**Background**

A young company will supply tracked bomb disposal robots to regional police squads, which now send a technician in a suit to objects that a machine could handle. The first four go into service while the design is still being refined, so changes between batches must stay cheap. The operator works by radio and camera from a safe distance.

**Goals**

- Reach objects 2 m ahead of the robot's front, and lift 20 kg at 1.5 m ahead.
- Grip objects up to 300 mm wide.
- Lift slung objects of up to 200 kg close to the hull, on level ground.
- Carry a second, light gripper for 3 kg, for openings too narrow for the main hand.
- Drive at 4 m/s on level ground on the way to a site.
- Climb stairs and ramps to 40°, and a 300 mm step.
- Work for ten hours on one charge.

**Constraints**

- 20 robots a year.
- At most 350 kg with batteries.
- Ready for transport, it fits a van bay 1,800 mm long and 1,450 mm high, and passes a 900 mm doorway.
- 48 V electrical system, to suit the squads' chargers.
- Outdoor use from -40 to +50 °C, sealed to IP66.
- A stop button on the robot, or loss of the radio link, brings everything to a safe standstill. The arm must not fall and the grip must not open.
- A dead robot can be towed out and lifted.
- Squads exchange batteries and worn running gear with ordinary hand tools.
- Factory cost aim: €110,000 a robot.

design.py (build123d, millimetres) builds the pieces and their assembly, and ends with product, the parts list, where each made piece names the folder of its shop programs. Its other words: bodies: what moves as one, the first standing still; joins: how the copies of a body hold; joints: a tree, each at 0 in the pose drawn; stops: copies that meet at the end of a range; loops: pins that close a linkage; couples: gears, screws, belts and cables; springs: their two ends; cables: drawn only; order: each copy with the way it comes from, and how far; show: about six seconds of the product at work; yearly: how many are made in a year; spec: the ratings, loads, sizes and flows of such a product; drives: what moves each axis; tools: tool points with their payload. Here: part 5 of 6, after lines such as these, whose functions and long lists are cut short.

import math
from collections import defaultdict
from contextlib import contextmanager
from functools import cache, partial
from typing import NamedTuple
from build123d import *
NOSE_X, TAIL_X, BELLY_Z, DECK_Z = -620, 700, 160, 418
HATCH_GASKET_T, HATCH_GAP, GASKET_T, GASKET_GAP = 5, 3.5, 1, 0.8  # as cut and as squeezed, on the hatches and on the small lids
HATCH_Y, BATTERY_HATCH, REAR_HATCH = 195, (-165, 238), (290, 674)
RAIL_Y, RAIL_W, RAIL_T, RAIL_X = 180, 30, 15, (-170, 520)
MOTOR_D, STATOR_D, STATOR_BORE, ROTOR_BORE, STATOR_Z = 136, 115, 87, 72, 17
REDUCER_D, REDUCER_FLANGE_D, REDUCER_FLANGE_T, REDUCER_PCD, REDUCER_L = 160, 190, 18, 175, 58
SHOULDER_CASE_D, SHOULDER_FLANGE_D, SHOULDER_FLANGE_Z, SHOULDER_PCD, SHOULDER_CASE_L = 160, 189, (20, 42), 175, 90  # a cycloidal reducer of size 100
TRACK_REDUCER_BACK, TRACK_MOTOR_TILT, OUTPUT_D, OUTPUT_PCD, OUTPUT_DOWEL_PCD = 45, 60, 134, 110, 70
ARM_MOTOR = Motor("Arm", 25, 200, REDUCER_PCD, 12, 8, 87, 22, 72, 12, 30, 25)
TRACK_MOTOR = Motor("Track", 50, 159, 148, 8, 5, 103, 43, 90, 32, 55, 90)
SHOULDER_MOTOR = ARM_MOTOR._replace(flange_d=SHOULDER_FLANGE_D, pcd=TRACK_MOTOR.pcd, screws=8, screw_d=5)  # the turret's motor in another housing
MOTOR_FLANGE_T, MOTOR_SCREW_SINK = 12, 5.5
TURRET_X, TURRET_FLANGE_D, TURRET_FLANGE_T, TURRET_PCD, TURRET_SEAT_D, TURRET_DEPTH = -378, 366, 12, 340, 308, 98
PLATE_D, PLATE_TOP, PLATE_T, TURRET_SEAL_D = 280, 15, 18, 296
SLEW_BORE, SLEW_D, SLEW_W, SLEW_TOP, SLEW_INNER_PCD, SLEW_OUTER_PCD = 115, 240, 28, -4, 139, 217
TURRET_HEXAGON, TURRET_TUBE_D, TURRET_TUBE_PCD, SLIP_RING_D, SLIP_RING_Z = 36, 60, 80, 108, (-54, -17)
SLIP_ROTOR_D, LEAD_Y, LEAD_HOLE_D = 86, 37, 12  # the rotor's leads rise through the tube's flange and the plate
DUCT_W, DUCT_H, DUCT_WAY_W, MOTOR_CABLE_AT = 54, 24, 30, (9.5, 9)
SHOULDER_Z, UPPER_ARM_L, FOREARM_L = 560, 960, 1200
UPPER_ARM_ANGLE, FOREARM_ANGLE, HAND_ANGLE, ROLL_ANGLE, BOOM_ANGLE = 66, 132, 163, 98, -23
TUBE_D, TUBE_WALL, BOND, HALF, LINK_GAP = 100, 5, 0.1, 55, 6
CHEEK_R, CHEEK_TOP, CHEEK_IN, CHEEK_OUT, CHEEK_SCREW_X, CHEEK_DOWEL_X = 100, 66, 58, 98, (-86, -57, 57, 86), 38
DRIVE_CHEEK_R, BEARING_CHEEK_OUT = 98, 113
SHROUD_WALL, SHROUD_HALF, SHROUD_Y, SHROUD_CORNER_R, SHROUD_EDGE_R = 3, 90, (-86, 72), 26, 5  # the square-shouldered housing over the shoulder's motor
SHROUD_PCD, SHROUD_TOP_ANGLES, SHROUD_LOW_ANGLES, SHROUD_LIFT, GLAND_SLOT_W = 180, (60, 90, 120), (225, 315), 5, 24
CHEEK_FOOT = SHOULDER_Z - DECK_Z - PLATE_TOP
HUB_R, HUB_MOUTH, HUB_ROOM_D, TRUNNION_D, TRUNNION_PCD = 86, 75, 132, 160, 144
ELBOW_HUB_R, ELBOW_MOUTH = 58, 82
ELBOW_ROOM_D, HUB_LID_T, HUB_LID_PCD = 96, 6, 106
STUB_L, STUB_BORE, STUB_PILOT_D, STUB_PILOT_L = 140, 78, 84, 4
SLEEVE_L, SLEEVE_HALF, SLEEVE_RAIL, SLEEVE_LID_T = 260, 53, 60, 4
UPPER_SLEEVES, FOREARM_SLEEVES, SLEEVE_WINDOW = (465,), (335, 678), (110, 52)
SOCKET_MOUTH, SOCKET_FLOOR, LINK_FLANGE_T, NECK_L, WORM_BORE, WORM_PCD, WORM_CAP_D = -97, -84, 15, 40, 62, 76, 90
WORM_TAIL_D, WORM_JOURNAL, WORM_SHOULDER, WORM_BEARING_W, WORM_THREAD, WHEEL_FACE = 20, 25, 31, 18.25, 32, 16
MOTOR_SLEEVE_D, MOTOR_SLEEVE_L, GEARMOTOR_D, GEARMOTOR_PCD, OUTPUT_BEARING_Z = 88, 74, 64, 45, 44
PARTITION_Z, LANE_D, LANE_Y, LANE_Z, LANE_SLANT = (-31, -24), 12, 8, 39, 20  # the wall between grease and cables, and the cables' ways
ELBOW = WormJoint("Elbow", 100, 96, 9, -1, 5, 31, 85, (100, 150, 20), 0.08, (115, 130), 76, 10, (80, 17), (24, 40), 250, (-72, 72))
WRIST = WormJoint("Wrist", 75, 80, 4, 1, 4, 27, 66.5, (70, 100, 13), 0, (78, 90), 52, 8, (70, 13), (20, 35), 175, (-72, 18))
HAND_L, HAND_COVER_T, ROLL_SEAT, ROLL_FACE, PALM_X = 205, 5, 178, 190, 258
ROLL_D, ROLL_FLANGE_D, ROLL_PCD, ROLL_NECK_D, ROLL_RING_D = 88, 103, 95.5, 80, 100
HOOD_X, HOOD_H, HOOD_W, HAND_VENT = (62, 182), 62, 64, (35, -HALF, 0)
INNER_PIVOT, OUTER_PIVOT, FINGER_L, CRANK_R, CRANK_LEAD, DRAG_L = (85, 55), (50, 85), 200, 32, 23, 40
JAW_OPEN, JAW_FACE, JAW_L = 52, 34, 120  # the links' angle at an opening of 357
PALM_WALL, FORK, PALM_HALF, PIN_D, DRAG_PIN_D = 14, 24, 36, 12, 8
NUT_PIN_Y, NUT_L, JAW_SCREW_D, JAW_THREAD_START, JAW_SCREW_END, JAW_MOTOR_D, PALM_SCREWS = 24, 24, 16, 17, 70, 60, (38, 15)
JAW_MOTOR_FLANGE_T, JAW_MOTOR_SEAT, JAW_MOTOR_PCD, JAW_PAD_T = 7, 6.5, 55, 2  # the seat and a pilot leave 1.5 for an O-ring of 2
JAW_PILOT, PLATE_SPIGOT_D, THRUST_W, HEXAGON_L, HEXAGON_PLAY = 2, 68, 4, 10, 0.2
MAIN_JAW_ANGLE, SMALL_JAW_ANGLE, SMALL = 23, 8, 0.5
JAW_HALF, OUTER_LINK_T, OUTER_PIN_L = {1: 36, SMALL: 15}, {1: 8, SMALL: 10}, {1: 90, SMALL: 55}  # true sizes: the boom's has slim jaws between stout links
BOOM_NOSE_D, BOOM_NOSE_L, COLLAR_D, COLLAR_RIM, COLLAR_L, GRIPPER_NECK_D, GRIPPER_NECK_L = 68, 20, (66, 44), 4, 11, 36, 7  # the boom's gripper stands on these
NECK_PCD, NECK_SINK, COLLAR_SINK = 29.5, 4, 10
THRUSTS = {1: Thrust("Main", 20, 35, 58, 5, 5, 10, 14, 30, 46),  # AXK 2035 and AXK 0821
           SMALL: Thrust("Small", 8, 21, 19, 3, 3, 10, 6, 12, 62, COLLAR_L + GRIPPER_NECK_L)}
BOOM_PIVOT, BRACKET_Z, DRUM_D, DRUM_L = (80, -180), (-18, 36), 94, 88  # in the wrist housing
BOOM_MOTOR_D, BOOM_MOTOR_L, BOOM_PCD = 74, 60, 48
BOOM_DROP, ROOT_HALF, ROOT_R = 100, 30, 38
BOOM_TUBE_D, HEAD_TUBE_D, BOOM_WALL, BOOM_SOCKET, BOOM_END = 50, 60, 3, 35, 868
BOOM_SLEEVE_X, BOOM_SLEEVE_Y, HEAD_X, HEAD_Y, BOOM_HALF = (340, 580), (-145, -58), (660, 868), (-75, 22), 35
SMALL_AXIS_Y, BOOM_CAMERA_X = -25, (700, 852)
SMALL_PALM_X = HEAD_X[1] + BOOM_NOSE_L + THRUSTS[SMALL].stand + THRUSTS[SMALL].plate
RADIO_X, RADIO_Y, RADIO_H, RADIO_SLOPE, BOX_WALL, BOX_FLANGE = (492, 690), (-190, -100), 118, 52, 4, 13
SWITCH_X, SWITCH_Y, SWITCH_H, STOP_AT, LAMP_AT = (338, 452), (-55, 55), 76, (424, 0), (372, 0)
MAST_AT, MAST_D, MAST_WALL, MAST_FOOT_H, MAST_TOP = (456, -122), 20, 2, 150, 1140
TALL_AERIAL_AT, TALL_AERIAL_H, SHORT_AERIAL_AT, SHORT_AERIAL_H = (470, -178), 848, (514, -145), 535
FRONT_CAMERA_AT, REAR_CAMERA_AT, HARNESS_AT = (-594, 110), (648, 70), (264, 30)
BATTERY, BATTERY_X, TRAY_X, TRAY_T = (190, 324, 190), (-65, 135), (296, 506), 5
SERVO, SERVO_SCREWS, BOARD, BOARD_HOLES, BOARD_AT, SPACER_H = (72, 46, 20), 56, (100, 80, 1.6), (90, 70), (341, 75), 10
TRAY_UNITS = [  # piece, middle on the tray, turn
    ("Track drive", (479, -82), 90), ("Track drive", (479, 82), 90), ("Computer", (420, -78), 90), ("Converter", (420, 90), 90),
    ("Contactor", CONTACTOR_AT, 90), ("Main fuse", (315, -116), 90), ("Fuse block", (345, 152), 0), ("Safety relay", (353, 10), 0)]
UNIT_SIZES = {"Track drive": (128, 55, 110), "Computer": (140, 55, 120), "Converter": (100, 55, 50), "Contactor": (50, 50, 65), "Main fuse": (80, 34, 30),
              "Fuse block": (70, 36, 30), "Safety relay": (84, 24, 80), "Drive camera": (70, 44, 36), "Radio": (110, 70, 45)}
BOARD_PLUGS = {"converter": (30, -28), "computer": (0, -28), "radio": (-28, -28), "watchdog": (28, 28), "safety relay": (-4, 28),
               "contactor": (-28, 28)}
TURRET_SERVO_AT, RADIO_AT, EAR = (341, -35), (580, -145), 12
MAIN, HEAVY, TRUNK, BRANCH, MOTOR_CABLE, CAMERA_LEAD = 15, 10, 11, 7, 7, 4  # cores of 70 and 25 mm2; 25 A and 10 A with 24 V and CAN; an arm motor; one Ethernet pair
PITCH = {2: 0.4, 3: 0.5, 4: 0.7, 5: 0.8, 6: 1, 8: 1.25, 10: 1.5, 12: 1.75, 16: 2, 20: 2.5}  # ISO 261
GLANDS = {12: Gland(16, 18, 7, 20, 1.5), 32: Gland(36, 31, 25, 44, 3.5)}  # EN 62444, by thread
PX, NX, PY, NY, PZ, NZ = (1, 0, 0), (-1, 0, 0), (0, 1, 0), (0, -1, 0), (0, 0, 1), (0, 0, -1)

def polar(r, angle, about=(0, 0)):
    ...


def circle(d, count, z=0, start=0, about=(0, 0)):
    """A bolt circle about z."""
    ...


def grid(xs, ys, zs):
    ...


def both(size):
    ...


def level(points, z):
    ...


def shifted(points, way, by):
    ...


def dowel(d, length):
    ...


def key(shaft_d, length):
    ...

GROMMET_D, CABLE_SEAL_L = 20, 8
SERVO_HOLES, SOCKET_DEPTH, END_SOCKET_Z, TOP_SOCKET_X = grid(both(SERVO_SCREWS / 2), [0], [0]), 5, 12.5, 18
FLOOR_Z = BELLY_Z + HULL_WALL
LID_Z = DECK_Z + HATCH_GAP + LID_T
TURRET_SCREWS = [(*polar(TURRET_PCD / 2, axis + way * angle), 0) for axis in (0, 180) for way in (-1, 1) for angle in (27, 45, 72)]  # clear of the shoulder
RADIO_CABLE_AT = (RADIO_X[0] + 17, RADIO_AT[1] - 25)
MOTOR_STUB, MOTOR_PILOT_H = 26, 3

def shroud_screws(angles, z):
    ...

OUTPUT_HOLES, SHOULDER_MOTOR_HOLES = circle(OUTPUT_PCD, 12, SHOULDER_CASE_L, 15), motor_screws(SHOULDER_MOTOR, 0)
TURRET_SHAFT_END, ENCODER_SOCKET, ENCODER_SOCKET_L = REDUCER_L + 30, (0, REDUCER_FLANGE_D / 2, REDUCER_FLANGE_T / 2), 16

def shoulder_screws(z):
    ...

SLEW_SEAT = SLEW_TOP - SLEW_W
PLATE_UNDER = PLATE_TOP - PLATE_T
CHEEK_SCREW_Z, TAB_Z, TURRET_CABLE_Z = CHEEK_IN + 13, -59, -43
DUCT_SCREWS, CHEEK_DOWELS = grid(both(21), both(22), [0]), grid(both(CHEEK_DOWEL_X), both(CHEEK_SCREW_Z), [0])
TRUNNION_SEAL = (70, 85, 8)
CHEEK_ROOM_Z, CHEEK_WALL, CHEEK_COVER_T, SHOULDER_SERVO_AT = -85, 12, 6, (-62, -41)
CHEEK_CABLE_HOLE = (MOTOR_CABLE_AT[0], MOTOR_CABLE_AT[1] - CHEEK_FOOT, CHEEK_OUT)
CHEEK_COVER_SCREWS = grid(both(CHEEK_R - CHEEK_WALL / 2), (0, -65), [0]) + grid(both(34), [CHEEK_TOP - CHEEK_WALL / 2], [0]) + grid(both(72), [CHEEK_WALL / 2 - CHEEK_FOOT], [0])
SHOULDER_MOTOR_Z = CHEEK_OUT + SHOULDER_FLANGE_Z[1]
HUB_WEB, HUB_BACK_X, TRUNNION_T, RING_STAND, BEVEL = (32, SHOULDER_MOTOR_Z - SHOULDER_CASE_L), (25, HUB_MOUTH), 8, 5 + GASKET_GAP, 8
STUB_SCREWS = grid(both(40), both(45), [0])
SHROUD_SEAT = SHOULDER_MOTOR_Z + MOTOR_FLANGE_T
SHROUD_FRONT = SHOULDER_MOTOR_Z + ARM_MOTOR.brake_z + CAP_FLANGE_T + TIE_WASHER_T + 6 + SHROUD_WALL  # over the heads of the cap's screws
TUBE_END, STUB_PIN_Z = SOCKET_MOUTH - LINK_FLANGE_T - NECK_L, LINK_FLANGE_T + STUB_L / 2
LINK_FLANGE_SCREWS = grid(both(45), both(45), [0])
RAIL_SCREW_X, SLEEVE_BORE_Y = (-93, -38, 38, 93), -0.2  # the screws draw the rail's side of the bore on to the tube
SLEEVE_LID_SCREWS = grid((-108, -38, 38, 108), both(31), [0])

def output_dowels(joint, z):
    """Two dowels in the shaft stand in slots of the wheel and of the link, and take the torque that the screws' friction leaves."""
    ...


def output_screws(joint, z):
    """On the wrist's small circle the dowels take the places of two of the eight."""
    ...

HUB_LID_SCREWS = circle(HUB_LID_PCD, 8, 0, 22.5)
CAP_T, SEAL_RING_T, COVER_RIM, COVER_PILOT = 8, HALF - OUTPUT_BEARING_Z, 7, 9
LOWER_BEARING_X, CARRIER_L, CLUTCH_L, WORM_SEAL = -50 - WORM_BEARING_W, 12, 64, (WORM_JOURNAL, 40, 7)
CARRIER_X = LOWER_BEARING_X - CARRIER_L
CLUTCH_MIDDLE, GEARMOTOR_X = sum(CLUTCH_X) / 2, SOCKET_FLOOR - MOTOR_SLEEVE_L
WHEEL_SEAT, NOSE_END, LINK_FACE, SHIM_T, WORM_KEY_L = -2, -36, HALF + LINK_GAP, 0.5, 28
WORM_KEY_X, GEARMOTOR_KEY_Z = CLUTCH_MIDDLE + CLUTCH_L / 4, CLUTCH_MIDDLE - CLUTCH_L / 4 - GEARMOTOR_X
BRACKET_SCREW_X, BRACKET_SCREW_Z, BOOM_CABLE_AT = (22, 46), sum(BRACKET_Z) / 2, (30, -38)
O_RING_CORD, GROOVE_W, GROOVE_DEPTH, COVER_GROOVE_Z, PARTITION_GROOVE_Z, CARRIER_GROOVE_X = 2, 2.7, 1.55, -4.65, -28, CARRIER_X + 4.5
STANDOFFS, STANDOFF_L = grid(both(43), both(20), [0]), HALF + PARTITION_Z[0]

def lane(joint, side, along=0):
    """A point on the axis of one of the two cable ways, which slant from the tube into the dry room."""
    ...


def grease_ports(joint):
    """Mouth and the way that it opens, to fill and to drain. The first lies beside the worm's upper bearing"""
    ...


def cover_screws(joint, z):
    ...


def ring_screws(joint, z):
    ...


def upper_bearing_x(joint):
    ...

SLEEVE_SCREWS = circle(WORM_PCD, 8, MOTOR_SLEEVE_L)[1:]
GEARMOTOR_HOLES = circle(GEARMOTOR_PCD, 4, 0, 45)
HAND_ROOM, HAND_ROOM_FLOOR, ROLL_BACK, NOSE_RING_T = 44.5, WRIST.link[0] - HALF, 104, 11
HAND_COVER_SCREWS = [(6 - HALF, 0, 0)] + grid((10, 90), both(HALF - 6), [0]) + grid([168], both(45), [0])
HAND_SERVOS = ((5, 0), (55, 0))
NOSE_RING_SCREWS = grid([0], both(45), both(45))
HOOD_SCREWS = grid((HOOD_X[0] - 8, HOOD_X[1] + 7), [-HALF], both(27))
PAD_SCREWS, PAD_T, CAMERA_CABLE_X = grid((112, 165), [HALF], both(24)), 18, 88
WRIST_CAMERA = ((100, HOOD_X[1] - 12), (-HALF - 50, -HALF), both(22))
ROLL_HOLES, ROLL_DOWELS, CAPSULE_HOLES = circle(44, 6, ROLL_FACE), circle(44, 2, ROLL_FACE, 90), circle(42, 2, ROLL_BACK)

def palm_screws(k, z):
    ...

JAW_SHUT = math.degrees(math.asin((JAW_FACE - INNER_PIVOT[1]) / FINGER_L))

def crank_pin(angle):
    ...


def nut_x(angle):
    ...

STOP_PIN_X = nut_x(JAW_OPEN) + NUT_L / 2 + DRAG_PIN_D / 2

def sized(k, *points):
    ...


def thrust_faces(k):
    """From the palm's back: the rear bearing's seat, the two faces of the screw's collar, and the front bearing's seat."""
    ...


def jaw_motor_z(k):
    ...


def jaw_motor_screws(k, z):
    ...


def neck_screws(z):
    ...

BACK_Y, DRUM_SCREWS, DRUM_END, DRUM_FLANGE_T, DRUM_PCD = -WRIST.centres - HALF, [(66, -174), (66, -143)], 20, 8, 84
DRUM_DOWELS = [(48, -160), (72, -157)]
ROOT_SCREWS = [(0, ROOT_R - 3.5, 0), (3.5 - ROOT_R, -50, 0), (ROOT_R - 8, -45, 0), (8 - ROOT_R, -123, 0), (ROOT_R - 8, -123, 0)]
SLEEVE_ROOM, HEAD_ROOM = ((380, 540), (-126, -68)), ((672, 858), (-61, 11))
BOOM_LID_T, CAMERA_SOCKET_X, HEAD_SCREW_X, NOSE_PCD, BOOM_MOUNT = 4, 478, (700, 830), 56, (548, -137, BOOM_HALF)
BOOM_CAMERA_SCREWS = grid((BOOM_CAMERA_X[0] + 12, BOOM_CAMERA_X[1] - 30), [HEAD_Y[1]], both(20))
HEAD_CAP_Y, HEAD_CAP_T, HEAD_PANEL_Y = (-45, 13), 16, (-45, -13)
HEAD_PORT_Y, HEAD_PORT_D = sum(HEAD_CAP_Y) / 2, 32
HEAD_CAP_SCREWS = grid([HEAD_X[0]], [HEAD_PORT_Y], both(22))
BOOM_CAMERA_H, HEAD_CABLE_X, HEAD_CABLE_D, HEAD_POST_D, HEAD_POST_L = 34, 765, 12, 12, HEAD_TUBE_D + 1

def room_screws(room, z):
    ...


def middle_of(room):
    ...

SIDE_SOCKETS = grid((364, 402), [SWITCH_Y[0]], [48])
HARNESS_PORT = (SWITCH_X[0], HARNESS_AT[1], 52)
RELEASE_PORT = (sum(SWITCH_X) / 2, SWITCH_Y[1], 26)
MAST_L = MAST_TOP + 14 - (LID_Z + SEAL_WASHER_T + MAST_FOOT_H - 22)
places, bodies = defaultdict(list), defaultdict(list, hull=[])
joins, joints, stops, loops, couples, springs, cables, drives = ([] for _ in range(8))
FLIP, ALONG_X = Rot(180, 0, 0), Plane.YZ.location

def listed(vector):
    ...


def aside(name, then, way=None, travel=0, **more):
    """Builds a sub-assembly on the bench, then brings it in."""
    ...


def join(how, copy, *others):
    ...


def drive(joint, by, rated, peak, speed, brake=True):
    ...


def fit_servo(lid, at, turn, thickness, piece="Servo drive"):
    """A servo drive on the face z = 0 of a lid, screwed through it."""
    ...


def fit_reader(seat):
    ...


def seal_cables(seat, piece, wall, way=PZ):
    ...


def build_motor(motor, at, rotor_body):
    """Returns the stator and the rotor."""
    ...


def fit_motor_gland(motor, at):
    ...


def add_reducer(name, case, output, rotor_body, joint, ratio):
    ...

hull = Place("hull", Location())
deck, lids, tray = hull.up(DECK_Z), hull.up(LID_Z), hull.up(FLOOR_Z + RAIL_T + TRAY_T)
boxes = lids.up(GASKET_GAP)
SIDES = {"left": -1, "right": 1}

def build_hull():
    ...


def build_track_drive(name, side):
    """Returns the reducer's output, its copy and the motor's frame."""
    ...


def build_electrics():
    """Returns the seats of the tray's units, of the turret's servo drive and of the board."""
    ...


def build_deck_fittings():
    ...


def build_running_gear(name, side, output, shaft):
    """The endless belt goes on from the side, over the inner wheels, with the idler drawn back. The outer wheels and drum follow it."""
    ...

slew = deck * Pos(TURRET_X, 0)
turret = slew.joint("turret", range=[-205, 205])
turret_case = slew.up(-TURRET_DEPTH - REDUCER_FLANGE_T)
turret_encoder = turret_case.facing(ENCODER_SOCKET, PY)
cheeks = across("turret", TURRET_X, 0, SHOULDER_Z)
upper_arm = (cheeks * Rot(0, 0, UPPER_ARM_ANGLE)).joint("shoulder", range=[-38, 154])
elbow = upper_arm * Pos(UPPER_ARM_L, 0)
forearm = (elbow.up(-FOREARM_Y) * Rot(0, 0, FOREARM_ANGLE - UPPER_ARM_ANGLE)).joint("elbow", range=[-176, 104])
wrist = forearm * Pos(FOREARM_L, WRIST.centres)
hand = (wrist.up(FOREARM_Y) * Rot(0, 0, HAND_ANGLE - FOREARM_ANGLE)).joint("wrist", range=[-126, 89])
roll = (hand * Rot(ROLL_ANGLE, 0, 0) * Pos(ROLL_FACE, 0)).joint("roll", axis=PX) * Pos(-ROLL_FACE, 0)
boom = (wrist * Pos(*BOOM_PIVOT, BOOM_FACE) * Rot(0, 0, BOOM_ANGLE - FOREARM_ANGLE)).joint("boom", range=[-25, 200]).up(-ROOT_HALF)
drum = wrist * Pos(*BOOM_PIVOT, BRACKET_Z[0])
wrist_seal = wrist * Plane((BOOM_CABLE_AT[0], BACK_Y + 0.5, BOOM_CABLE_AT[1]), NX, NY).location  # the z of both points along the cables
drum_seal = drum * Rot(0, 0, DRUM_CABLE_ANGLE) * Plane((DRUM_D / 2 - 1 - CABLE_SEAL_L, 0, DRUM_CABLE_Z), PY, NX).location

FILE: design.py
def build_shoulder():
    """Returns the motor's frame, its rotor's body and the seat of its servo drive."""
    motor = cheeks.up(SHOULDER_MOTOR_Z)
    rotor_body, case = motor.joint("shoulder rotor").body, motor * FLIP
    seal_cables((cheeks * Pos(*CHEEK_CABLE_HOLE)).up(-0.5), "Motor cable seal", cheeks.put("Drive cheek"))
    *_, output = case.bring(add_reducer("Shoulder", case, upper_arm.up(SHOULDER_MOTOR_Z) * FLIP, rotor_body, "shoulder", 644), NZ, SHOULDER_CASE_L - SHOULDER_FLANGE_Z[1] + 5)
    case.screws("Cap", 8, 40, shoulder_screws(SHOULDER_FLANGE_Z[0]), NZ)
    upper_arm.dowels(12, 24, circle(OUTPUT_DOWEL_PCD, 2, HUB_WEB[1] - 10), NZ, output, how="glue")
    upper_arm.put("Shoulder hub", NZ, 20)
    upper_arm.screws("Cap", 12, 35, level(OUTPUT_HOLES, HUB_WEB[0]), NZ, HALF + HUB_WEB[0])
    trunnion_at, cover = upper_arm.up(-HALF) * FLIP, cheeks.up(-BEARING_CHEEK_OUT - GASKET_GAP)
    trunnion = trunnion_at.put("Trunnion", PZ, 20)
    trunnion_at.screws("Countersunk", 6, 16, circle(TRUNNION_PCD, 6, 0, 30), PZ)
    with aside("bearing cheek", cheeks, NZ, 45):
        cheek = cheeks.put("Bearing cheek")
        join("press", cheeks.up(-CHEEK_IN - TRUNNION_SEAL[2]).put("Trunnion seal", PZ, 12), cheek)
    inner, outer = cheeks.up(CHEEK_ROOM_Z).bearing("Trunnion bearing", "shoulder", NZ, 50)
    join("press", inner, trunnion)
    join("press", outer, cheek)
    join("glue", trunnion_at.up(RING_STAND - CHEEK_ROOM_Z - HALF).put("Encoder ring", PZ, 30), trunnion)
    cheeks.up(-BEARING_CHEEK_OUT - GASKET_T).put("Cheek gasket", NZ, 10)
    with aside("cheek cover", cover, NZ, 30):
        cover.put("Cheek cover")
        fit_reader(cover)
        servo = fit_servo(cover, SHOULDER_SERVO_AT, 90, CHEEK_COVER_T)
    cover.screws("Countersunk", 4, 16, level(CHEEK_COVER_SCREWS, -CHEEK_COVER_T), NZ)
    return motor, rotor_body, servo


def build_turret():
    """Returns the frames of the turret's and the shoulder's motors, and the seat of the shoulder's servo drive."""
    case, rotor_body = turret_case, turret_case.joint("turret rotor").body
    with aside("turret", slew, PZ, 260):
        housing = slew.put("Turret housing")
        slew.up(SLEW_SEAT).bearing("Slewing bearing", "turret", PZ, 50)
        slew.screws("Cap", 8, 35, circle(SLEW_OUTER_PCD, 12, SLEW_TOP - 9, 15), PZ, 30)
        join("press", slew.up(2).put("Turret seal", PZ, 15), housing)
        with aside("turret head", slew, PZ, 80):
            turret.dowels(8, 20, level(CHEEK_DOWELS, PLATE_TOP - 10), PZ, turret.put("Turret plate"))
            tube = turret.put("Turret tube", NZ, 20)
            turret.screws("Cap", 8, 20, circle(TURRET_TUBE_PCD, 8, PLATE_TOP - 11, 22.5), PZ, 11)
            turret.up(PLATE_TOP).put("Cable duct", PZ, 20)
            turret.screws("Cap", 4, 30, level(DUCT_SCREWS, PLATE_TOP + DUCT_H - 4.5), PZ, 5)
            with aside("shoulder", slew, PZ, 30):
                shoulder_motor, shoulder_rotor, shoulder_servo = build_shoulder()
            turret.screws("Cap", 10, 25, grid(CHEEK_SCREW_X, both(CHEEK_SCREW_Z), [PLATE_UNDER + 10]), NZ, 10)
        turret.screws("Cap", 8, 30, circle(SLEW_INNER_PCD, 12, SLEW_SEAT + 9), NZ, 70)
        _, ring = slew.bring([slew.add("Turret slip ring stator"), turret.up(SLIP_RING_Z[0]).add("Turret slip ring rotor")], NZ, 90)
        join("glue", ring, tube)
        slew.screws("Cap", 5, 25, [(-REDUCER_FLANGE_D / 2 - 1, 0, TAB_Z)], NX)
        reducer = add_reducer("Turret", case, case.on("turret"), rotor_body, "turret", -160)
        case.bring(reducer + [turret_encoder.add("Turret encoder socket")], NZ, TURRET_SHAFT_END + 5)
        motor = case * FLIP
        with aside("turret motor", motor, PZ, MOTOR_STUB + 5):
            drive("turret", build_motor(ARM_MOTOR, motor, rotor_body), 400, 850, 9.6)
        motor.screws("Cap", 8, 45, circle(REDUCER_PCD, 12, 12, 15), PZ)
        fit_motor_gland(ARM_MOTOR, motor)
    for side in SIDES.values():
        slew.screws("Countersunk", 10, 25, [head for head in level(TURRET_SCREWS, TURRET_FLANGE_T) if head[1] * side > 0], PZ, path=[(0, 0, 30), (0, side * 150, 0)])
    with aside("shoulder motor", shoulder_motor, PZ, MOTOR_STUB + 5):  # last, as it overhangs two of those screws
        drive("shoulder", build_motor(SHOULDER_MOTOR, shoulder_motor, shoulder_rotor), 1950, 2500, 9.6)
    shoulder_motor.screws("Cap", 5, 16, level(SHOULDER_MOTOR_HOLES, MOTOR_FLANGE_T - MOTOR_SCREW_SINK), PZ, ARM_MOTOR.brake_z)
    fit_motor_gland(ARM_MOTOR, shoulder_motor)
    cheeks.put("Shoulder shroud", PZ, SHOULDER_MOTOR_Z + ARM_MOTOR.brake_z + ARM_MOTOR.cap_l - CHEEK_OUT + 5)
    cheeks.screws("Button", 4, 10, shroud_screws(SHROUD_TOP_ANGLES + SHROUD_LOW_ANGLES, SHROUD_SEAT + SHROUD_WALL), PZ, SHROUD_FRONT - SHROUD_SEAT)
    return motor, shoulder_motor, shoulder_servo


def link_flange(in_line):
    """The face of a link's flange, from a frame on its tube's axis beside the next joint; z points down the tube."""
    return in_line * Plane((SOCKET_MOUTH, 0, 0), PZ, NX).location


def build_link(at, mouth, piece, sleeves, turn, length):
    """A stub on the hub's mouth, and over it a tube with its flange and sleeves. Returns the seats of the servo drives, the farthest first."""
    servos, foot = [], at * Plane((mouth, 0, 0), NZ, PX).location
    stub = foot.put("Tube stub", PZ, 10)
    foot.screws("Cap", 10, 30, level(STUB_SCREWS, LINK_FLANGE_T), PZ)
    with aside(piece, at, PX, STUB_L + 5):
        tube = at.put(piece)
        join("weld", tube, at.bring([link_flange(at * Pos(length, 0)).add("Link flange")], PX, 45)[0])
        for x in sleeves[::-1]:
            sleeve = at * Pos(x, 0) * Rot(0, 0, turn)
            join("glue", tube, *at.bring([sleeve.add("Link sleeve")], NX, x + SLEEVE_L))
            sleeve.screws("Button", 5, 16, grid(RAIL_SCREW_X, [SLEEVE_RAIL], [0]), PY)
            sleeve.up(SLEEVE_HALF).put("Sleeve gasket", PZ, 10)
            lid = sleeve.up(SLEEVE_HALF + GASKET_GAP)
            with aside(f"{piece} lid {len(servos) + 1}", lid, PZ, 30):
                lid.put("Sleeve lid")
                servos.append(fit_servo(lid * FLIP, (0, 0), 0, SLEEVE_LID_T))
            lid.screws("Countersunk", 4, 10, level(SLEEVE_LID_SCREWS, SLEEVE_LID_T), PZ)
    join("glue", tube, stub)
    foot.screws("Countersunk", 5, 10, [(TUBE_D / 2, 0, STUB_PIN_Z)], PX)
    return servos

def build_worm(joint, axis, housing, body, turn):
    """The worm is screwed into its wheel, which stands at turn. Bearings, seal, clutch and gearmotor follow. Returns the worm, and the gearmotor's two parts."""
    name, turning = joint.name, axis.joint(body) * Rot(0, 0, -joint.teeth * turn)
    worm = turning.put(f"{name} worm", PZ, joint.drum_r - CLUTCH_MIDDLE + 5, lead=joint.lead, at=axis.point())
    for x, way in ((LOWER_BEARING_X, NZ), (upper_bearing_x(joint), PZ)):
        for bearing_ring, seat in zip(axis.up(x).bearing("Worm bearing", body, way, 70), (worm, housing)):
            join("press", bearing_ring, seat)
    with aside(f"{name} seal carrier", axis, NZ, 50):
        carrier = axis.put("Seal carrier")
        axis.up(CARRIER_GROOVE_X).put("Carrier O-ring", NZ, 10)
        join("press", (axis.up(CARRIER_X + WORM_SEAL[2]) * FLIP).put("Worm seal", PZ, 10), carrier)
    join("press", turning.up(WORM_KEY_X).put(key(WORM_TAIL_D, WORM_KEY_L), path=[(5, 0, 0), (0, 0, -50)]), worm)
    turning.put("Slip clutch", NZ, 50)
    motor_at = axis.up(GEARMOTOR_X) * Rot(0, 0, -90 * joint.out)
    sleeve = motor_at.up(MOTOR_SLEEVE_L) * FLIP
    with aside(f"{name} drive", axis, NZ, CLUTCH_L + 10):
        by = motor_at.bring([motor_at.add(f"{name} gearmotor"), turning.up(GEARMOTOR_X).add(f"{name} gearmotor shaft")])
        join("press", turning.up(GEARMOTOR_X + GEARMOTOR_KEY_Z).put(key(WORM_TAIL_D, WORM_KEY_L), PX, 10), by[1])
        sleeve.put("Motor sleeve", NZ, 50)
        motor_at.screws("Cap", 5, 16, level(GEARMOTOR_HOLES, 8), PZ, MOTOR_SLEEVE_L)
    sleeve.screws("Cap", 6, 90, SLEEVE_SCREWS, PZ, joint.motor_l - 90)
    cap = axis.up(joint.drum_r - CAP_T)
    cap.up(-5).put("Worm shim", PZ, 20)
    cap.put("Worm cap", PZ, 20)
    cap.screws("Countersunk", 6, 16, circle(WORM_PCD, 6, CAP_T, 30), PZ)
    return worm, by


def close_gearbox(joint, at, fixed, turning, shaft):
    """The partition, the encoder, the cover and the plugs."""
    name, cover = joint.name, fixed.up(-HALF) * FLIP
    with aside(f"{name} partition", fixed, NZ, 40):
        partition = fixed.put(f"{name} partition")
        fixed.up(PARTITION_GROOVE_Z).put(f"{name} partition O-ring", NZ, 10)
        join("press", (fixed.up(PARTITION_Z[1]) * FLIP).put("Partition seal", PZ, 10), partition)
    join("glue", turning.up(NOSE_END).put("Encoder ring", NZ, 30), shaft)
    with aside(f"{name} cover", cover, PZ, 30):
        cover.put(f"{name} cover")
        cover.up(COVER_GROOVE_Z).put(f"{name} cover O-ring", NZ, 10)
        fit_reader(cover * FLIP)
        cover.bring([cover.facing(point, NZ).add("Partition standoff") for point in STANDOFFS], NZ, 20)
    cover.screws("Cap", 4, 10, cover_screws(joint, COVER_RIM - 3), PZ, 3)
    for mouth, out in grease_ports(joint):
        at.facing(mouth, out).put("Grease plug", PZ, 12)


def build_worm_joint(joint, at, link, turn, next_piece, *rating):
    """The gearbox is closed and tried on the bench. It goes on the tube, and the next link on its output, turned by turn."""
    name, y, (_, _, width), (dowel_l, depth), (floor, screw_l) = joint.name, -joint.centres, joint.bearing, joint.dowel, joint.link
    fixed = at * FLIP if joint.out < 0 else at
    turning = (at * Rot(0, 0, turn) * (FLIP if joint.out < 0 else Location())).on(link.body)
    with aside(f"{name} gearbox", at, PX, joint.motor_l + 90):
        housing = at.put(f"{name} housing")
        fixed.up(OUTPUT_BEARING_Z - width).bearing(f"{name} bearing", link.body, PZ, 40)
        ring = fixed.put(f"{name} seal ring", PZ, 15)
        fixed.screws("Countersunk", 5, 20, ring_screws(joint, HALF), PZ)
        join("press", fixed.up(HALF - 10).put(f"{name} seal", PZ, 15), ring)
        with aside(f"{name} shaft", turning, PZ, HALF - NOSE_END + 5):
            shaft = turning.put(f"{name} shaft")
            turning.dowels(joint.screw_d, dowel_l, output_dowels(joint, LINK_FACE + depth - dowel_l), PZ, shaft)
        wheel = turning.put(f"{name} worm wheel", NZ, 95)
        turning.screws("Cap", joint.screw_d, 45, output_screws(joint, WHEEL_SEAT), NZ, HALF)
        worm, by = build_worm(joint, at * Pos(0, y) * ALONG_X, housing, f"{link.body} worm", turn)
        close_gearbox(joint, at, fixed, turning, shaft)
    for side in (-1, 1):
        heads = [head for head in level(LINK_FLANGE_SCREWS, LINK_FLANGE_T) if head[0] * side > 0]
        link_flange(at * Pos(0, y)).screws("Cap", 8, 30, heads, PZ, path=[(0, 0, 35), (side * 60, 0, 0)])
    turning.bring([link.add(next_piece)], PZ, depth + 5)
    turning.screws("Cap", joint.screw_d, screw_l, output_screws(joint, LINK_FACE + floor), PZ, 2 * HALF - floor)
    couples.append({"follows": f"{link.body} worm", "drive": link.body, "ratio": -joint.teeth, "between": [worm, wheel]})
    drive(link.body, by, *rating)


def close_elbow_hub():
    """Returns the sling's eye."""
    lid = forearm.up(-HALF) * FLIP
    with aside("elbow hub lid", lid, PZ, 30):
        lid.put("Elbow hub lid")
        lid.up(COVER_GROOVE_Z).put("Hub lid O-ring", NZ, 20)
    lid.screws("Cap", 4, 16, level(HUB_LID_SCREWS, HUB_LID_T), PZ)
    return lid.up(HUB_LID_T).put("Sling eye", PZ, 25)


def fit_pin(place, point, d, length, *tight_in):
    join("press", (place * Pos(*point, -length / 2)).put(dowel(d, length), PZ, 2 * length), *tight_in)


def build_screw_drive(name, palm_at, k):
    """The actuator, the lead screw between its bearings, and the palm. Returns the actuator's two parts, the screw and the palm."""
    thrust, axis, (rear, _, _, front) = THRUSTS[k], palm_at * ALONG_X, thrust_faces(k)
    size, spindle, motor_z = thrust.name, axis.joint(f"{name} screw"), jaw_motor_z(k)

    def fit_thrust_bearing(seat):
        axis.bring([seat.add(f"{size} thrust bearing washer"), seat.on(spindle.body).up(1).add(f"{size} thrust bearing cage")], PZ, 80 * k)

    axis.up(motor_z - (JAW_MOTOR_FLANGE_T + JAW_MOTOR_SEAT + JAW_PILOT) / 2 * k).put(f"{size} jaw O-ring", PZ, 15)
    with aside(f"{name} actuator", axis, PZ, 70):
        by = axis.bring([axis.up(motor_z).add(f"{size} jaw actuator"), spindle.up(motor_z).add(f"{size} jaw actuator output")])
        if thrust.stand:
            collar = axis.up(-thrust.plate - thrust.stand)
            collar.put("Gripper collar", PZ, 10)
            collar.screws("Cap", 4 * k, 12, jaw_motor_screws(k, thrust.stand + JAW_PILOT * k - COLLAR_SINK), PZ, COLLAR_SINK)
        else:
            axis.put(f"{size} thrust plate", PZ, 10)
            axis.screws("Cap", 4 * k, 12, jaw_motor_screws(k, (JAW_PILOT - 4) * k - 0.5), PZ, 5)
    if thrust.stand:
        collar.screws("Cap", 3, 30, circle(NOSE_PCD, 4, COLLAR_RIM - 1, 45), PZ, COLLAR_L)
        axis.put(f"{size} thrust plate", PZ, 10)
        axis.screws("Cap", 3, 12, neck_screws(-NECK_SINK), PZ, NECK_SINK)
    fit_thrust_bearing(axis.up(rear))
    lead_screw = spindle.put(f"{size} lead screw", PZ, 25 + thrust.stand)
    fit_thrust_bearing(axis.up(front) * FLIP)
    with aside(f"{name} palm", axis, PZ, 80 * k):
        palm = palm_at.put(f"{size} palm")
        join("press", axis.up(front).put(f"{size} screw bush", NZ, 20), palm)
    axis.screws("Cap", 8 * k, thrust.palm_screw_l, palm_screws(k, (PALM_WALL - 8) * k), PZ, 8 * k)
    return by, lead_screw, palm


def build_gripper(name, palm_at, k, angle, newtons):
    """A lead screw draws a nut, whose drag links swing the two parallelograms."""
    size, travel = THRUSTS[k].name, [round(k * (nut_x(end) - nut_x(angle)), 3) for end in (JAW_SHUT, JAW_OPEN)]
    by, lead_screw, palm = build_screw_drive(name, palm_at, k)
    nut_at = (palm_at * Pos(k * nut_x(angle), 0)).joint(name, "slide", PX, range=travel)
    (crank_x, crank_y), tip = crank_pin(angle), polar(FINGER_L, angle, INNER_PIVOT)
    drag_angle, fingers, pads = math.degrees(math.atan2(crank_y - NUT_PIN_Y, crank_x - nut_x(angle))), [], []
    with aside(f"{name} linkage", palm_at, PX, 100 * k):
        nut = nut_at.put(f"{size} jaw nut")
        for hand_side, finger in (("upper", palm_at), ("lower", palm_at * FLIP)):
            drag_at = (finger.on(name) * Pos(k * nut_x(angle), k * NUT_PIN_Y) * Rot(0, 0, drag_angle)).joint(f"{name} {hand_side} drag link")
            link_at = (finger * Pos(*sized(k, INNER_PIVOT)[0]) * Rot(0, 0, angle - CRANK_LEAD)).joint(f"{name} {hand_side} drive link")
            drag_at.put(f"{size} drag link", PX, 40 * k)
            fit_pin(drag_at.on(name), (0, 0), DRAG_PIN_D * k, 45 if k == 1 else 22, nut)
            link = link_at.put(f"{size} drive link", PY, 40 * k)
            fit_pin(link_at, (0, -CRANK_R * k), DRAG_PIN_D * k, 45 if k == 1 else 22, link)
            loops.append({"between": [drag_at.body, link_at.body], "at": link_at.point(0, -CRANK_R * k), "axis": link_at.way(PZ)})
            fingers.append((f"{name} {hand_side}", finger, link_at))
    fit_pin(palm_at, (STOP_PIN_X * k, 0), DRAG_PIN_D * k, 70 * k, palm)
    stops.append({"joint": name, "at": travel[1], "between": [nut, bodies[palm_at.body][-1]]})
    for finger_name, finger, link_at in fingers:
        fit_pin(finger, sized(k, INNER_PIVOT)[0], PIN_D * k, 70 * k, palm)
        jaw_at = (finger.on(link_at.body) * Pos(*sized(k, tip)[0])).joint(f"{finger_name} jaw")
        with aside(f"{finger_name} jaw", jaw_at, PX, 60 * k):
            jaw = jaw_at.put(f"{size} jaw")
            pads.append((jaw_at * Plane.XZ.offset(JAW_FACE * k - JAW_PAD_T).location).put(f"{size} jaw pad", PZ, 10))
        join("glue", pads[-1], jaw)
        fit_pin(jaw_at, (0, 0), PIN_D * k, 70 if k == 1 else 30, jaw)
        outer_at = (finger * Pos(*sized(k, OUTER_PIVOT)[0]) * Rot(0, 0, angle)).joint(f"{finger_name} outer links")
        pair = [outer_at.up(way * ((PALM_HALF + 1) * k + OUTER_LINK_T[k] / 2)).put(f"{size} outer link", (0, 0, way), 20) for way in (-1, 1)]
        for x in (0, FINGER_L * k):
            fit_pin(outer_at, (x, 0), PIN_D * k, OUTER_PIN_L[k], *pair)
        loops.append({"between": [outer_at.body, jaw_at.body], "at": outer_at.point(FINGER_L * k), "axis": outer_at.way(PZ)})
    stops.append({"joint": name, "at": travel[0], "between": pads})
    pitch = PITCH[JAW_SCREW_D * k]
    couples.append({"follows": f"{name} screw", "drive": name, "ratio": -360 / pitch, "between": [lead_screw, nut]})
    drive(name, by, newtons, 1.5 * newtons, pitch, False)
    return palm


def build_hand():
    """Returns the seats of the roll's and the jaws' servo drives."""
    axis, turning, cover = hand * ALONG_X, roll * ALONG_X, hand.up(HALF + GASKET_GAP)
    with aside("roll drive", axis, PZ, 130):
        by = axis.bring([axis.add("Roll actuator"), turning.add("Roll actuator output")])
        _, capsule = axis.bring([axis.add("Capsule slip ring stator"), turning.add("Capsule slip ring rotor")], NZ, 20)
        axis.screws("Cap", 3, 10, level(CAPSULE_HOLES, ROLL_BACK - 3), NZ, lock="nylon patch")  # locking compound would crack the slip ring's case
    join("glue", capsule, by[1])
    drive("roll", by, 67, 176, 28)
    axis.screws("Cap", 4, 20, circle(ROLL_PCD, 8, ROLL_SEAT + 10, 22.5), PZ, 20)
    ring = axis.up(HAND_L).put("Nose ring", PZ, 15)
    hand.screws("Countersunk", 5, 20, shifted(NOSE_RING_SCREWS, PX, HAND_L + NOSE_RING_T), PX)
    join("press", axis.up(HAND_L + 0.5).put("Roll seal", PZ, 15), ring)
    turning.dowels(5, 12, level(ROLL_DOWELS, ROLL_FACE - 6), PZ, by[1], 20, "glue")
    turning.put("Roll flange", PZ, 40)
    turning.screws("Cap", 5, 16, level(ROLL_HOLES, ROLL_FACE + 7), PZ, 55)
    seal_cables(hand.facing((CAMERA_CABLE_X, 0.5 - HALF, 0), NY), "Camera lead seal", "Hand body-1")
    hand.put("Wrist camera", NY, 20)
    hand.put("Camera hood", NY, 60)
    hand.screws("Button", 4, 8, shifted(HOOD_SCREWS, NY, 4), NY)
    hand.facing(HAND_VENT, NY).put("Breather vent", PZ, 15)
    hand.put("Hand pad", PY, 20)
    hand.screws("Cap", 4, 16, shifted(PAD_SCREWS, PY, PAD_T - 8), PY, 8)
    hand.up(HALF).put("Hand gasket", PZ, 10)
    with aside("hand cover", cover, PZ, 30):
        cover.put("Hand cover")
        servos = [fit_servo(cover * FLIP, at, 90, HAND_COVER_T, "Top-entry servo drive") for at in HAND_SERVOS]
    cover.screws("Countersunk", 4, 12, level(HAND_COVER_SCREWS, HAND_COVER_T), PZ)
    return servos


def fit_boom_lid(name, face, heads, servo_at=None):
    """A lid on its gasket, on the -z side of a face. Returns the seat of its servo drive, if it has one."""
    face.up(-GASKET_T).put(f"{name} gasket", NZ, 10)
    lid = face.up(-GASKET_GAP)
    with aside(f"{name} lid", lid, NZ, 30):
        lid.put(f"{name} lid")
        servo = servo_at and fit_servo(lid, servo_at, 0, BOOM_LID_T)
    lid.screws("Countersunk", 3, 10, level(heads, -BOOM_LID_T), NZ)
    return servo


def build_boom():
    """Returns the seats of the small jaws' servo drive and of the camera's socket."""
    tubes = boom * Pos(0, -BOOM_DROP)
    seal_cables(wrist_seal, "Boom cable seal", "Wrist housing-1")
    with aside("boom bracket", wrist, NY, 20):
        bracket = wrist.put("Boom bracket")
        join("press", bracket, *wrist.bring([(wrist * Pos(*at, BRACKET_Z[0] - 8)).add(dowel(8, 16)) for at in DRUM_DOWELS], NZ, 12))
    wrist.screws("Cap", 8, 25, grid(BRACKET_SCREW_X, [BACK_Y - 10], [BRACKET_SCREW_Z]), NY, 50)
    with aside("boom drum", drum, NZ, 20):
        seal_cables(drum_seal, "Boom cable seal", drum.put("Boom drum"), NZ)
    wrist.screws("Cap", 8, 55, level(DRUM_SCREWS, BRACKET_Z[1] - 10), PZ, 10)
    case = drum.up(-DRUM_L) * FLIP
    by = case.bring([case.add("Boom actuator"), (boom.up(ROOT_HALF + DRUM_FLANGE_T + 2) * FLIP).add("Boom actuator output")], PZ, BOOM_MOTOR_L)
    drive("boom", by, 75, 150, 15)
    case.screws("Cap", 4, 12, circle(DRUM_PCD, 8, DRUM_FLANGE_T - 4.5, 22.5), PZ, 5)
    root = boom.put("Boom root", NZ, 20)
    boom.screws("Cap", 5, 16, circle(BOOM_PCD, 8, ROOT_HALF - 8), NZ, 2 * ROOT_HALF)
    first = tubes.put("Boom tube", PX, BOOM_SOCKET + 5)
    sleeve = boom.put("Boom sleeve", PX, BOOM_SOCKET + 5)
    second = tubes.put("Head tube", PX, BOOM_SOCKET + 5)
    join("glue", first, root, sleeve)
    join("glue", second, sleeve)
    for x, half, length in ((ROOT_R - BOOM_SOCKET / 2, ROOT_HALF, 8), (BOOM_SLEEVE_X[0] + BOOM_SOCKET / 2, BOOM_HALF, 16), (BOOM_SLEEVE_X[1] - BOOM_SOCKET / 2, BOOM_HALF, 8)):
        tubes.screws("Countersunk", 3, length, [(x, 0, -half)], NZ)
    join("press", tubes.facing((BOOM_END, 0, 0), PX).put("Boom plug", PZ, 15), second)
    posts = grid(HEAD_SCREW_X, [-HEAD_POST_L / 2], [0])
    join("glue", second, *tubes.bring([tubes.facing(at, PY).add("Head post") for at in posts], NY, HEAD_POST_L + 5))
    join("glue", second, boom.put("Boom head", PY, 20))
    tubes.screws("Cap", 6, 70, posts, NY)
    seal = tubes.facing((HEAD_CABLE_X, HEAD_TUBE_D / 2 + CABLE_SEAL_L / 2, 0), PY).add("Jaw cable seal")
    join("press", second, *tubes.bring([seal], path=[(0, 15, 0), (0, 0, 50)]))
    boom.put("Boom camera", PY, 20)
    boom.screws("Cap", 4, 35, shifted(BOOM_CAMERA_SCREWS, PY, BOOM_CAMERA_H - 5), PY, 5)
    nose = boom * Pos(HEAD_X[1], SMALL_AXIS_Y) * ALONG_X
    nose.put("Boom nose", PZ, 20)
    (boom * Plane((HEAD_X[0], HEAD_PORT_Y, 0), PY, NX).location).put("Boom head cap", PZ, 10)
    boom.screws("Cap", 4, 16, shifted(HEAD_CAP_SCREWS, NX, HEAD_CAP_T - 6), NX, 6)
    socket = boom.facing((CAMERA_SOCKET_X, BOOM_SLEEVE_Y[1] - GLANDS[12].spot_depth, 0), PY)
    socket.put("Camera socket", PZ, 12)
    boom.screws("Countersunk", 4, 8, [BOOM_MOUNT], PZ)
    fit_boom_lid("Boom root", boom.up(-ROOT_HALF), ROOT_SCREWS)
    fit_boom_lid("Boom head", boom * Pos(0, sum(HEAD_ROOM[1]), BOOM_HALF) * FLIP, room_screws(HEAD_ROOM, 0))
    return fit_boom_lid("Boom sleeve", boom.up(-BOOM_HALF), room_screws(SLEEVE_ROOM, 0), middle_of(SLEEVE_ROOM)), socket


# ---- The robot, in the order in which it is put together

build_hull()
track_drives = {name: build_track_drive(name, side) for name, side in SIDES.items()}
units, turret_servo, board = build_electrics()
turret_motor, shoulder_motor, shoulder_servo = build_turret()
front_camera, rear_camera, radio, mast = build_deck_fittings()
elbow_servo, = build_link(upper_arm * Pos(0, -ELBOW.centres), HUB_MOUTH, "Upper arm tube", UPPER_SLEEVES, 0, UPPER_ARM_L)
build_worm_joint(ELBOW, elbow, forearm, FOREARM_ANGLE - UPPER_ARM_ANGLE, "Elbow hub", 1200, 1600, 9.6)
sling_eye = close_elbow_hub()
wrist_servo, boom_servo = build_link(forearm, ELBOW_MOUTH, "Forearm tube", FOREARM_SLEEVES, 180, FOREARM_L)
build_worm_joint(WRIST, wrist, hand, HAND_ANGLE - FOREARM_ANGLE, "Hand body", 300, 600, 7.2)
roll_servo, jaw_servo = build_hand()
main_palm = build_gripper("jaws", roll * Pos(PALM_X, 0), 1, MAIN_JAW_ANGLE, 7500)
small_servo, camera_socket = build_boom()
small_palm = build_gripper("small jaws", boom * Pos(SMALL_PALM_X, SMALL_AXIS_Y) * Rot(90, 0, 0), SMALL, SMALL_JAW_ANGLE, 1900)
for name, side in SIDES.items():
    build_running_gear(name, side, *track_drives[name][:2])


LEFT, RIGHT, COMPUTER, CONVERTER, CONTACTOR, FUSE, FUSE_BLOCK, RELAY = range(len(TRAY_UNITS))
PACK_TOP, SIDE_LANE, BAY_X = FLOOR_Z + RAIL_T + BATTERY[2] + 5, 218, 268  # the cables to the front pass beside the battery packs, outside their way out
TRACK_LANES = [(*polar(5.8, 120 * k), HEAVY) for k in range(3)] + [(-9, 0, 5)]  # the three phases, and brake, encoder, Hall sensors and thermistor


def via(place, *points):
    """Corners of a cable's way."""
    return [(place.body, Vector(place.point(*point))) for point in points]


def cable(d, *ways, bend=3):
    """Runs straight from corner to corner, and rounds each with a radius of so many diameters."""
    corners, through = [corner for way in ways for corner in way], []
    runs = [(end - start).normalized() for (_, start), (_, end) in zip(corners, corners[1:])]
    for (body, corner), come, go in zip(corners, runs[:1] + runs, runs + runs[-1:]):
        reach = bend * d * math.tan(math.radians(come.get_angle(go)) / 2)
        through += [[body, listed(corner - come * reach), listed(come)]] * (reach > 0.5) + [[body, listed(corner + go * reach), listed(go)]]
    cables.append({"d": d, "finish": "black rubber", "through": through})


def rising(socket, top):
    point = socket[0][1]
    return socket + via(hull, (point.X, point.Y, top))


def arch(d, start, end, top):
    """Up from one socket, and down into another."""
    cable(d, rising(start, top), rising(end, top)[::-1])


def unit_socket(seat, piece, end, along=0, across=0):
    length, _, height = UNIT_SIZES[piece]
    return via(seat, (end * length / 4 + along, across, height - 8))


def tray_socket(index, end, along=0, across=0):
    return unit_socket(units[index], TRAY_UNITS[index][0], end, along, across)


def board_plug(name):
    return via(board, (*BOARD_PLUGS[name], BOARD[2] + 8))


def top_socket(seat, end, y, stand=0):
    """In a top-entry servo drive; with a stand, also the corner so far over it."""
    return via(seat, *[(end * TOP_SOCKET_X, y, SERVO[2] + z) for z in (-SOCKET_DEPTH, stand)[:1 + bool(stand)]])


def end_socket(seat, end, y, stand):
    """In the end of a servo drive, and the corner so far before it."""
    return via(seat, *[(end * (SERVO[0] / 2 + x), y, END_SOCKET_Z) for x in (-SOCKET_DEPTH, stand)])


def into_motor(motor, at, x=0, z=0):
    return via(at, (x, motor.gland_y + 9, motor.gland_z + z))


def wire_supply():
    """The heavy cables are single cores."""
    plus_y, minus_y, socket_x = 93, 117, BATTERY_X[1] + 20
    for y in (plus_y, minus_y):
        cable(MAIN, via(hull, (BATTERY_X[0] + 20, y, PACK_TOP), (BATTERY_X[1] - 20, y, PACK_TOP)))
    cable(MAIN, via(hull, (socket_x, plus_y, PACK_TOP), (244, plus_y, PACK_TOP), (244, -30, PACK_TOP)), rising(tray_socket(FUSE, -1), PACK_TOP)[::-1])
    cable(MAIN, via(hull, (socket_x, minus_y, PACK_TOP), (410, minus_y, PACK_TOP)), rising(tray_socket(RIGHT, -1, 17, -13), PACK_TOP)[::-1])
    arch(MAIN, tray_socket(FUSE, 1, 8), tray_socket(CONTACTOR, -1, 0, -11.5), 290)  # all that follows is behind the main fuse
    arch(HEAVY, tray_socket(FUSE, 1, -9, 5), tray_socket(FUSE_BLOCK, -1, -8, -6), 352)
    arch(MAIN, tray_socket(CONTACTOR, 1, 2.5, -11.5), tray_socket(LEFT, 1, -16, 12), 337)
    for across_pocket in (-13, 3):
        arch(MAIN, tray_socket(LEFT, 1, 2, across_pocket), tray_socket(RIGHT, -1, -2, across_pocket), 337)
    arch(HEAVY, tray_socket(RIGHT, -1, 12, 16), tray_socket(FUSE_BLOCK, -1, 8, -6), 335)  # the arm's supply, and the return
    arch(HEAVY, tray_socket(RIGHT, -1, 20, 3), tray_socket(FUSE_BLOCK, 1, 8, -6), 350)
    for index, (name, side) in zip((LEFT, RIGHT), SIDES.items()):
        (_, socket), = tray_socket(index, side, 0, 10)
        for x, z, d in TRACK_LANES:
            (_, end), = way_in = into_motor(TRACK_MOTOR, track_drives[name][2], -side * x, z)
            top = end.Z + (end.X - socket.X + x) / math.tan(math.radians(TRACK_MOTOR_TILT))
            cable(d, via(hull, (socket.X - x, end.Y, socket.Z), (socket.X - x, end.Y, top)), way_in)
    arch(5, tray_socket(FUSE_BLOCK, 1, 8, 8), tray_socket(CONVERTER, 1, 10, 10), 260)
    arch(TRUNK, tray_socket(FUSE_BLOCK, 1, -7, -5), top_socket(turret_servo, 1, 11), 318)
    arch(5, tray_socket(CONVERTER, -1, 12, 10), board_plug("converter"), 258)
    arch(5, board_plug("computer"), tray_socket(COMPUTER, 1, 24, 16), 320)
    arch(4, board_plug("watchdog"), tray_socket(COMPUTER, 1, 24, 4), 332)
    arch(5, board_plug("safety relay"), tray_socket(RELAY, -1, -12), 280)
    arch(4, board_plug("contactor"), tray_socket(RELAY, 1, -13), 273)
    arch(4, tray_socket(RELAY, 1, 0), tray_socket(CONTACTOR, -1, -2, 14), 272)
    arch(4, tray_socket(CONVERTER, -1, -12, 10), tray_socket(RELAY, 1, 7), 280)
    arch(4, tray_socket(RELAY, 1, 13), tray_socket(RIGHT, -1, -20, 16), 310)  # the switched 24 V, the quick stop and CAN go on from drive to drive
    arch(4, tray_socket(COMPUTER, 1, 24, -16), tray_socket(RIGHT, -1, -20, 9), 318)
    arch(4, tray_socket(RIGHT, -1, -12, 12), tray_socket(LEFT, 1, 20, 12), 306)
    arch(4, tray_socket(LEFT, 1, 10, 18), top_socket(turret_servo, 1, -2), 340)
    arch(4, tray_socket(RIGHT, 1, -18, -14), tray_socket(LEFT, -1, 18, -14), 387)  # the brake release goes on to the left track

def wire_hull():
    for motor, at in [(TRACK_MOTOR, track_drives[name][2]) for name in SIDES] + [(ARM_MOTOR, turret_motor), (ARM_MOTOR, shoulder_motor)]:
        encoder_z = motor.brake_z + motor.brake_l + 8  # a lead goes on from each motor's winding to its brake and encoder
        cable(3, via(at, (0, -50, STATOR_Z + motor.stack + 6.5), (0, -50, encoder_z), (0, -25, encoder_z)))
    entry_z, front_x = DECK_Z + TURRET_CABLE_Z, BATTERY_HATCH[0] - 20
    runs = [(TRUNK, rising(top_socket(turret_servo, -1, -8), 300), 300, 0, -2)]
    runs += [(CAMERA_LEAD, rising(tray_socket(COMPUTER, -1, -22 + 8 * k, 16), 316 + 6 * k), 316 + 6 * k, 4.6 * k - 2.3, 5.4) for k in range(2)]
    for d, start, z, y, dz in runs:
        cable(d, start,
              via(hull, (BAY_X, -75 if d == TRUNK else -175, z), (BAY_X, -SIDE_LANE, z), (front_x, -SIDE_LANE, z), (front_x + y, y, entry_z + dz), (TURRET_X + SLIP_RING_D / 2, y, entry_z + dz)))
    gland_z = into_motor(ARM_MOTOR, turret_motor)[0][1].Z
    cable(MOTOR_CABLE, rising(top_socket(turret_servo, -1, 10), gland_z), via(hull, (BAY_X, -20, gland_z), (BAY_X, SIDE_LANE, gland_z), (TURRET_X, SIDE_LANE, gland_z)),
          into_motor(ARM_MOTOR, turret_motor))
    (_, plug), = socket = via(turret_encoder, (0, 0, ENCODER_SOCKET_L))
    cable(4, rising(top_socket(turret_servo, -1, 2.5), plug.Z), via(hull, (BAY_X + 10, -20, plug.Z), (BAY_X + 10, SIDE_LANE, plug.Z), (TURRET_X, SIDE_LANE, plug.Z)), socket)
    cable(5, rising(tray_socket(COMPUTER, -1, -22, 4), 334), via(hull, (BAY_X + 20, -SIDE_LANE, 334), (FRONT_CAMERA_AT[0], -SIDE_LANE, 334)), rising(via(front_camera, (0, 0, 0)), 334)[::-1])
    arch(5, tray_socket(COMPUTER, 1, 14, -10), via(rear_camera, (0, 0, 0)), 392)
    arch(5, tray_socket(COMPUTER, -1, -8, -4), via(mast, (0, 0, MAST_FOOT_H - 22 + MAST_L)), 375)
    to_radio = [rising(board_plug("radio"), 384) + via(hull, (400, -172, 384)), via(lids, (*TALL_AERIAL_AT, -11.5), (*TALL_AERIAL_AT, -30)), rising(tray_socket(COMPUTER, -1, -22, -16), 372)]
    for start, (x, y, _), z in zip(to_radio, circle(6, 3, 0, 120, RADIO_CABLE_AT), (32, 27, 22)):
        cable(4, start, via(hull, (x, y, start[-1][1].Z)), via(lids, (x, y, z), (RADIO_AT[0] - UNIT_SIZES["Radio"][0] / 2, y, z)))
    arch(4, unit_socket(radio, "Radio", -1), via(boxes, (*SHORT_AERIAL_AT, RADIO_H - 11.5)), LID_Z + 75)
    (_, port_y, port_z), (tether_x, key_x), (stop_x, _) = HARNESS_PORT, (socket_at[0] for socket_at in SIDE_SOCKETS), STOP_AT
    cable(7, rising(tray_socket(RELAY, -1, 0), 318), via(hull, (*HARNESS_AT, 318)), via(boxes, (*HARNESS_AT, port_z), (395, port_y, port_z), (stop_x - 9, 6, port_z)), bend=4)
    cable(3, via(boxes, (stop_x - 11, 0, 58), (LAMP_AT[0] + 11, 0, 58)))
    cable(3, via(boxes, (key_x, SWITCH_Y[0] + 34, 52), (key_x, -6, 52), (stop_x - 9, -6, 52)))
    from_box = [  # the tether's data, the key's second contact, which starts the converter, the charging current and the brake release
        (5, via(boxes, (tether_x, SWITCH_Y[0] + 24, 43), (tether_x, -15, 43)), 22, tray_socket(COMPUTER, 1, -6, 4)),
        (3, via(boxes, (key_x, SWITCH_Y[0] + 34, 42), (key_x, -11, 42), (key_x + 4, -9, 22)), 20, tray_socket(CONVERTER, -1, -12, -10)),
        (7, via(boxes, (tether_x - 4, SWITCH_Y[0] + 24, 50), (tether_x - 4, -21, 50), (tether_x - 6, 12, 22)), 22, tray_socket(FUSE_BLOCK, -1, 0, 7)),
        (4, via(boxes, *shifted([RELEASE_PORT], NY, 13), (RELEASE_PORT[0], 28, RELEASE_PORT[2]), (stop_x + 4.5, 28, 22)), 18, tray_socket(RIGHT, 1, -18, 14))]
    for (d, start, z, end), (x, y) in zip(from_box, ((-2.5, -3.5), (2, -4.5), (-1.5, 3), (4.5, 0.5))):
        cable(d, start, via(boxes, (stop_x + x, y, z)), via(hull, (stop_x + x, y, 400 - 2 * d)), rising(end, 400 - 2 * d)[::-1])


def in_tube(servo, end, y, dip=100):
    """Out of a drive in a sleeve's window, and down into the tube."""
    return end_socket(servo, end, y, 3) + via(servo, (end * dip, y, 40))


def past_worm(joint, at, side, dy, dz, x):
    """Beside the gearmotor, and along one of the housing's lanes as far as x."""
    points = [lane(joint, side, (end - SOCKET_FLOOR) / math.cos(math.radians(LANE_SLANT))) for end in (SOCKET_FLOOR - 1, x)]
    back = (GEARMOTOR_X - joint.motor_l - 10, *lane(joint, side)[1:])
    return via(at, *[(px, py + dy, pz + dz) for px, py, pz in [back] + points])


def through_joint(joint, at, link, x, y):
    """Across the dry room, and through the hollow shaft, in which the cables twist."""
    return via(at, (x, y, -joint.out * (HALF - 4)), (x, y, -joint.out * 20)) + via(link, (x, y, -joint.out * HALF))


def wire_worm_joint(joint, at, servo, end, motor_y, encoder_y, encoder_lane):
    side = -joint.out
    cable(MOTOR_CABLE, end_socket(servo, end, motor_y, 3), via(at, (GEARMOTOR_X - joint.motor_l, -joint.centres, 12)))
    cable(3, in_tube(servo, end, encoder_y) if joint is WRIST else end_socket(servo, end, encoder_y, 3), past_worm(joint, at, 1, *encoder_lane, 10),
          via(at, (25, -30, side * 44), (25, -14, side * 44)))


def wire_arm():
    """The trunk goes from drive to drive. Each of the two cameras has a lead of its own from the slip ring."""
    floor, rotor_z, (motor_x, motor_z) = -CHEEK_FOOT, SLIP_RING_Z[1], MOTOR_CABLE_AT
    cable(TRUNK, via(turret, (0, -LEAD_Y, rotor_z), (0, -LEAD_Y, PLATE_TOP + 6)), via(cheeks, (-9, floor + 6, -95)), end_socket(shoulder_servo, -1, -3, 15)[::-1])
    cable(MOTOR_CABLE, end_socket(shoulder_servo, -1, -14, 9), via(cheeks, (motor_x, floor + motor_z, -92), (motor_x, floor + motor_z, CHEEK_OUT + 10),
                                                                   (0, floor + motor_z, SHOULDER_MOTOR_Z + ARM_MOTOR.gland_z)), into_motor(ARM_MOTOR, shoulder_motor))
    cable(3, end_socket(shoulder_servo, 1, -14, 40), via(cheeks, (25, 35, -101), (25, 14, -101)))
    tube_y = -ELBOW.centres
    cable(TRUNK, end_socket(shoulder_servo, -1, 12, 29), via(cheeks, (-6, -106, -107), (-6, 4, -107), (-6, 4, -70)),
          via(upper_arm, (0, 7, -40), (0, 7, 0), (3, tube_y + 10, 0), (300, tube_y, 0)), in_tube(elbow_servo, -1, 0)[::-1])
    wire_worm_joint(ELBOW, elbow, elbow_servo, 1, 0, -15, (3.8, -1.5))
    cable(BRANCH, end_socket(elbow_servo, 1, -8, 3), past_worm(ELBOW, elbow, 1, -1.8, 0, 0), through_joint(ELBOW, elbow, forearm, -4, 0),
          via(forearm, (-4, 0, -5), (150, 0, -5)), in_tube(boom_servo, 1, 0)[::-1])
    cable(BRANCH, in_tube(boom_servo, -1, -12), in_tube(wrist_servo, 1, -12)[::-1])
    wire_worm_joint(WRIST, wrist, wrist_servo, -1, 10, -13, (1.5, 3.9))
    jaw_x = HAND_SERVOS[1][0]
    cable(BRANCH, in_tube(wrist_servo, -1, -4), past_worm(WRIST, wrist, 1, -2.2, 0, -6), through_joint(WRIST, wrist, hand, -4, 4), via(hand, (-4, 4, -25)), top_socket(roll_servo, -1, 8, 25)[::-1])
    cable(BRANCH, top_socket(roll_servo, -1, -8, 20), top_socket(jaw_servo, -1, -8, 20)[::-1])
    cable(5, top_socket(roll_servo, 1, 0, 25), via(hand, (50, -30, -20), (ROLL_BACK, -30, -20)))
    cable(4, top_socket(jaw_servo, 1, 10, 25), via(hand, (jaw_x + 5, 0, 0), (ROLL_BACK - 24, 0, 0)))
    cable(4, via(roll, (ROLL_BACK + 12, 0, 0), (PALM_X + jaw_motor_z(1) - THRUSTS[1].motor_l, 0, 0)))
    leads = []
    for k in (1, -1):
        rise, gap = 11.5 - 2.5 * k, 2.5 * k
        leads.append(via(turret, (3, LEAD_Y + 2.2 * k, rotor_z), (3, LEAD_Y + 2.2 * k, PLATE_TOP + rise)) + via(cheeks, (3, floor + rise, -104 - gap), (4, gap, -104 - gap), (4, gap, -70))
                     + via(upper_arm, (gap, -4, -40), (gap, -4, -10), (5 + gap, tube_y + 20 + gap, -10), (400, tube_y - 18 + gap, -10), (510, tube_y - 22 + gap, 24))
                     + past_worm(ELBOW, elbow, -1, 2.2 * k, 0, 6 - gap) + through_joint(ELBOW, elbow, forearm, 6 - gap, -3)
                     + via(forearm, (6 + gap, -3, -14), (150, gap, -16)))
    cable(CAMERA_LEAD, leads[0], via(forearm, (760, 12, -25)), past_worm(WRIST, wrist, 1, 3.5, -1, 5), through_joint(WRIST, wrist, hand, 5, -2),
          via(hand, (5, -2, -15), (CAMERA_CABLE_X, -26, 0), (CAMERA_CABLE_X, -HALF - 15, 0), (WRIST_CAMERA[0][0] + 1, -HALF - 15, 0)))
    return leads[1]
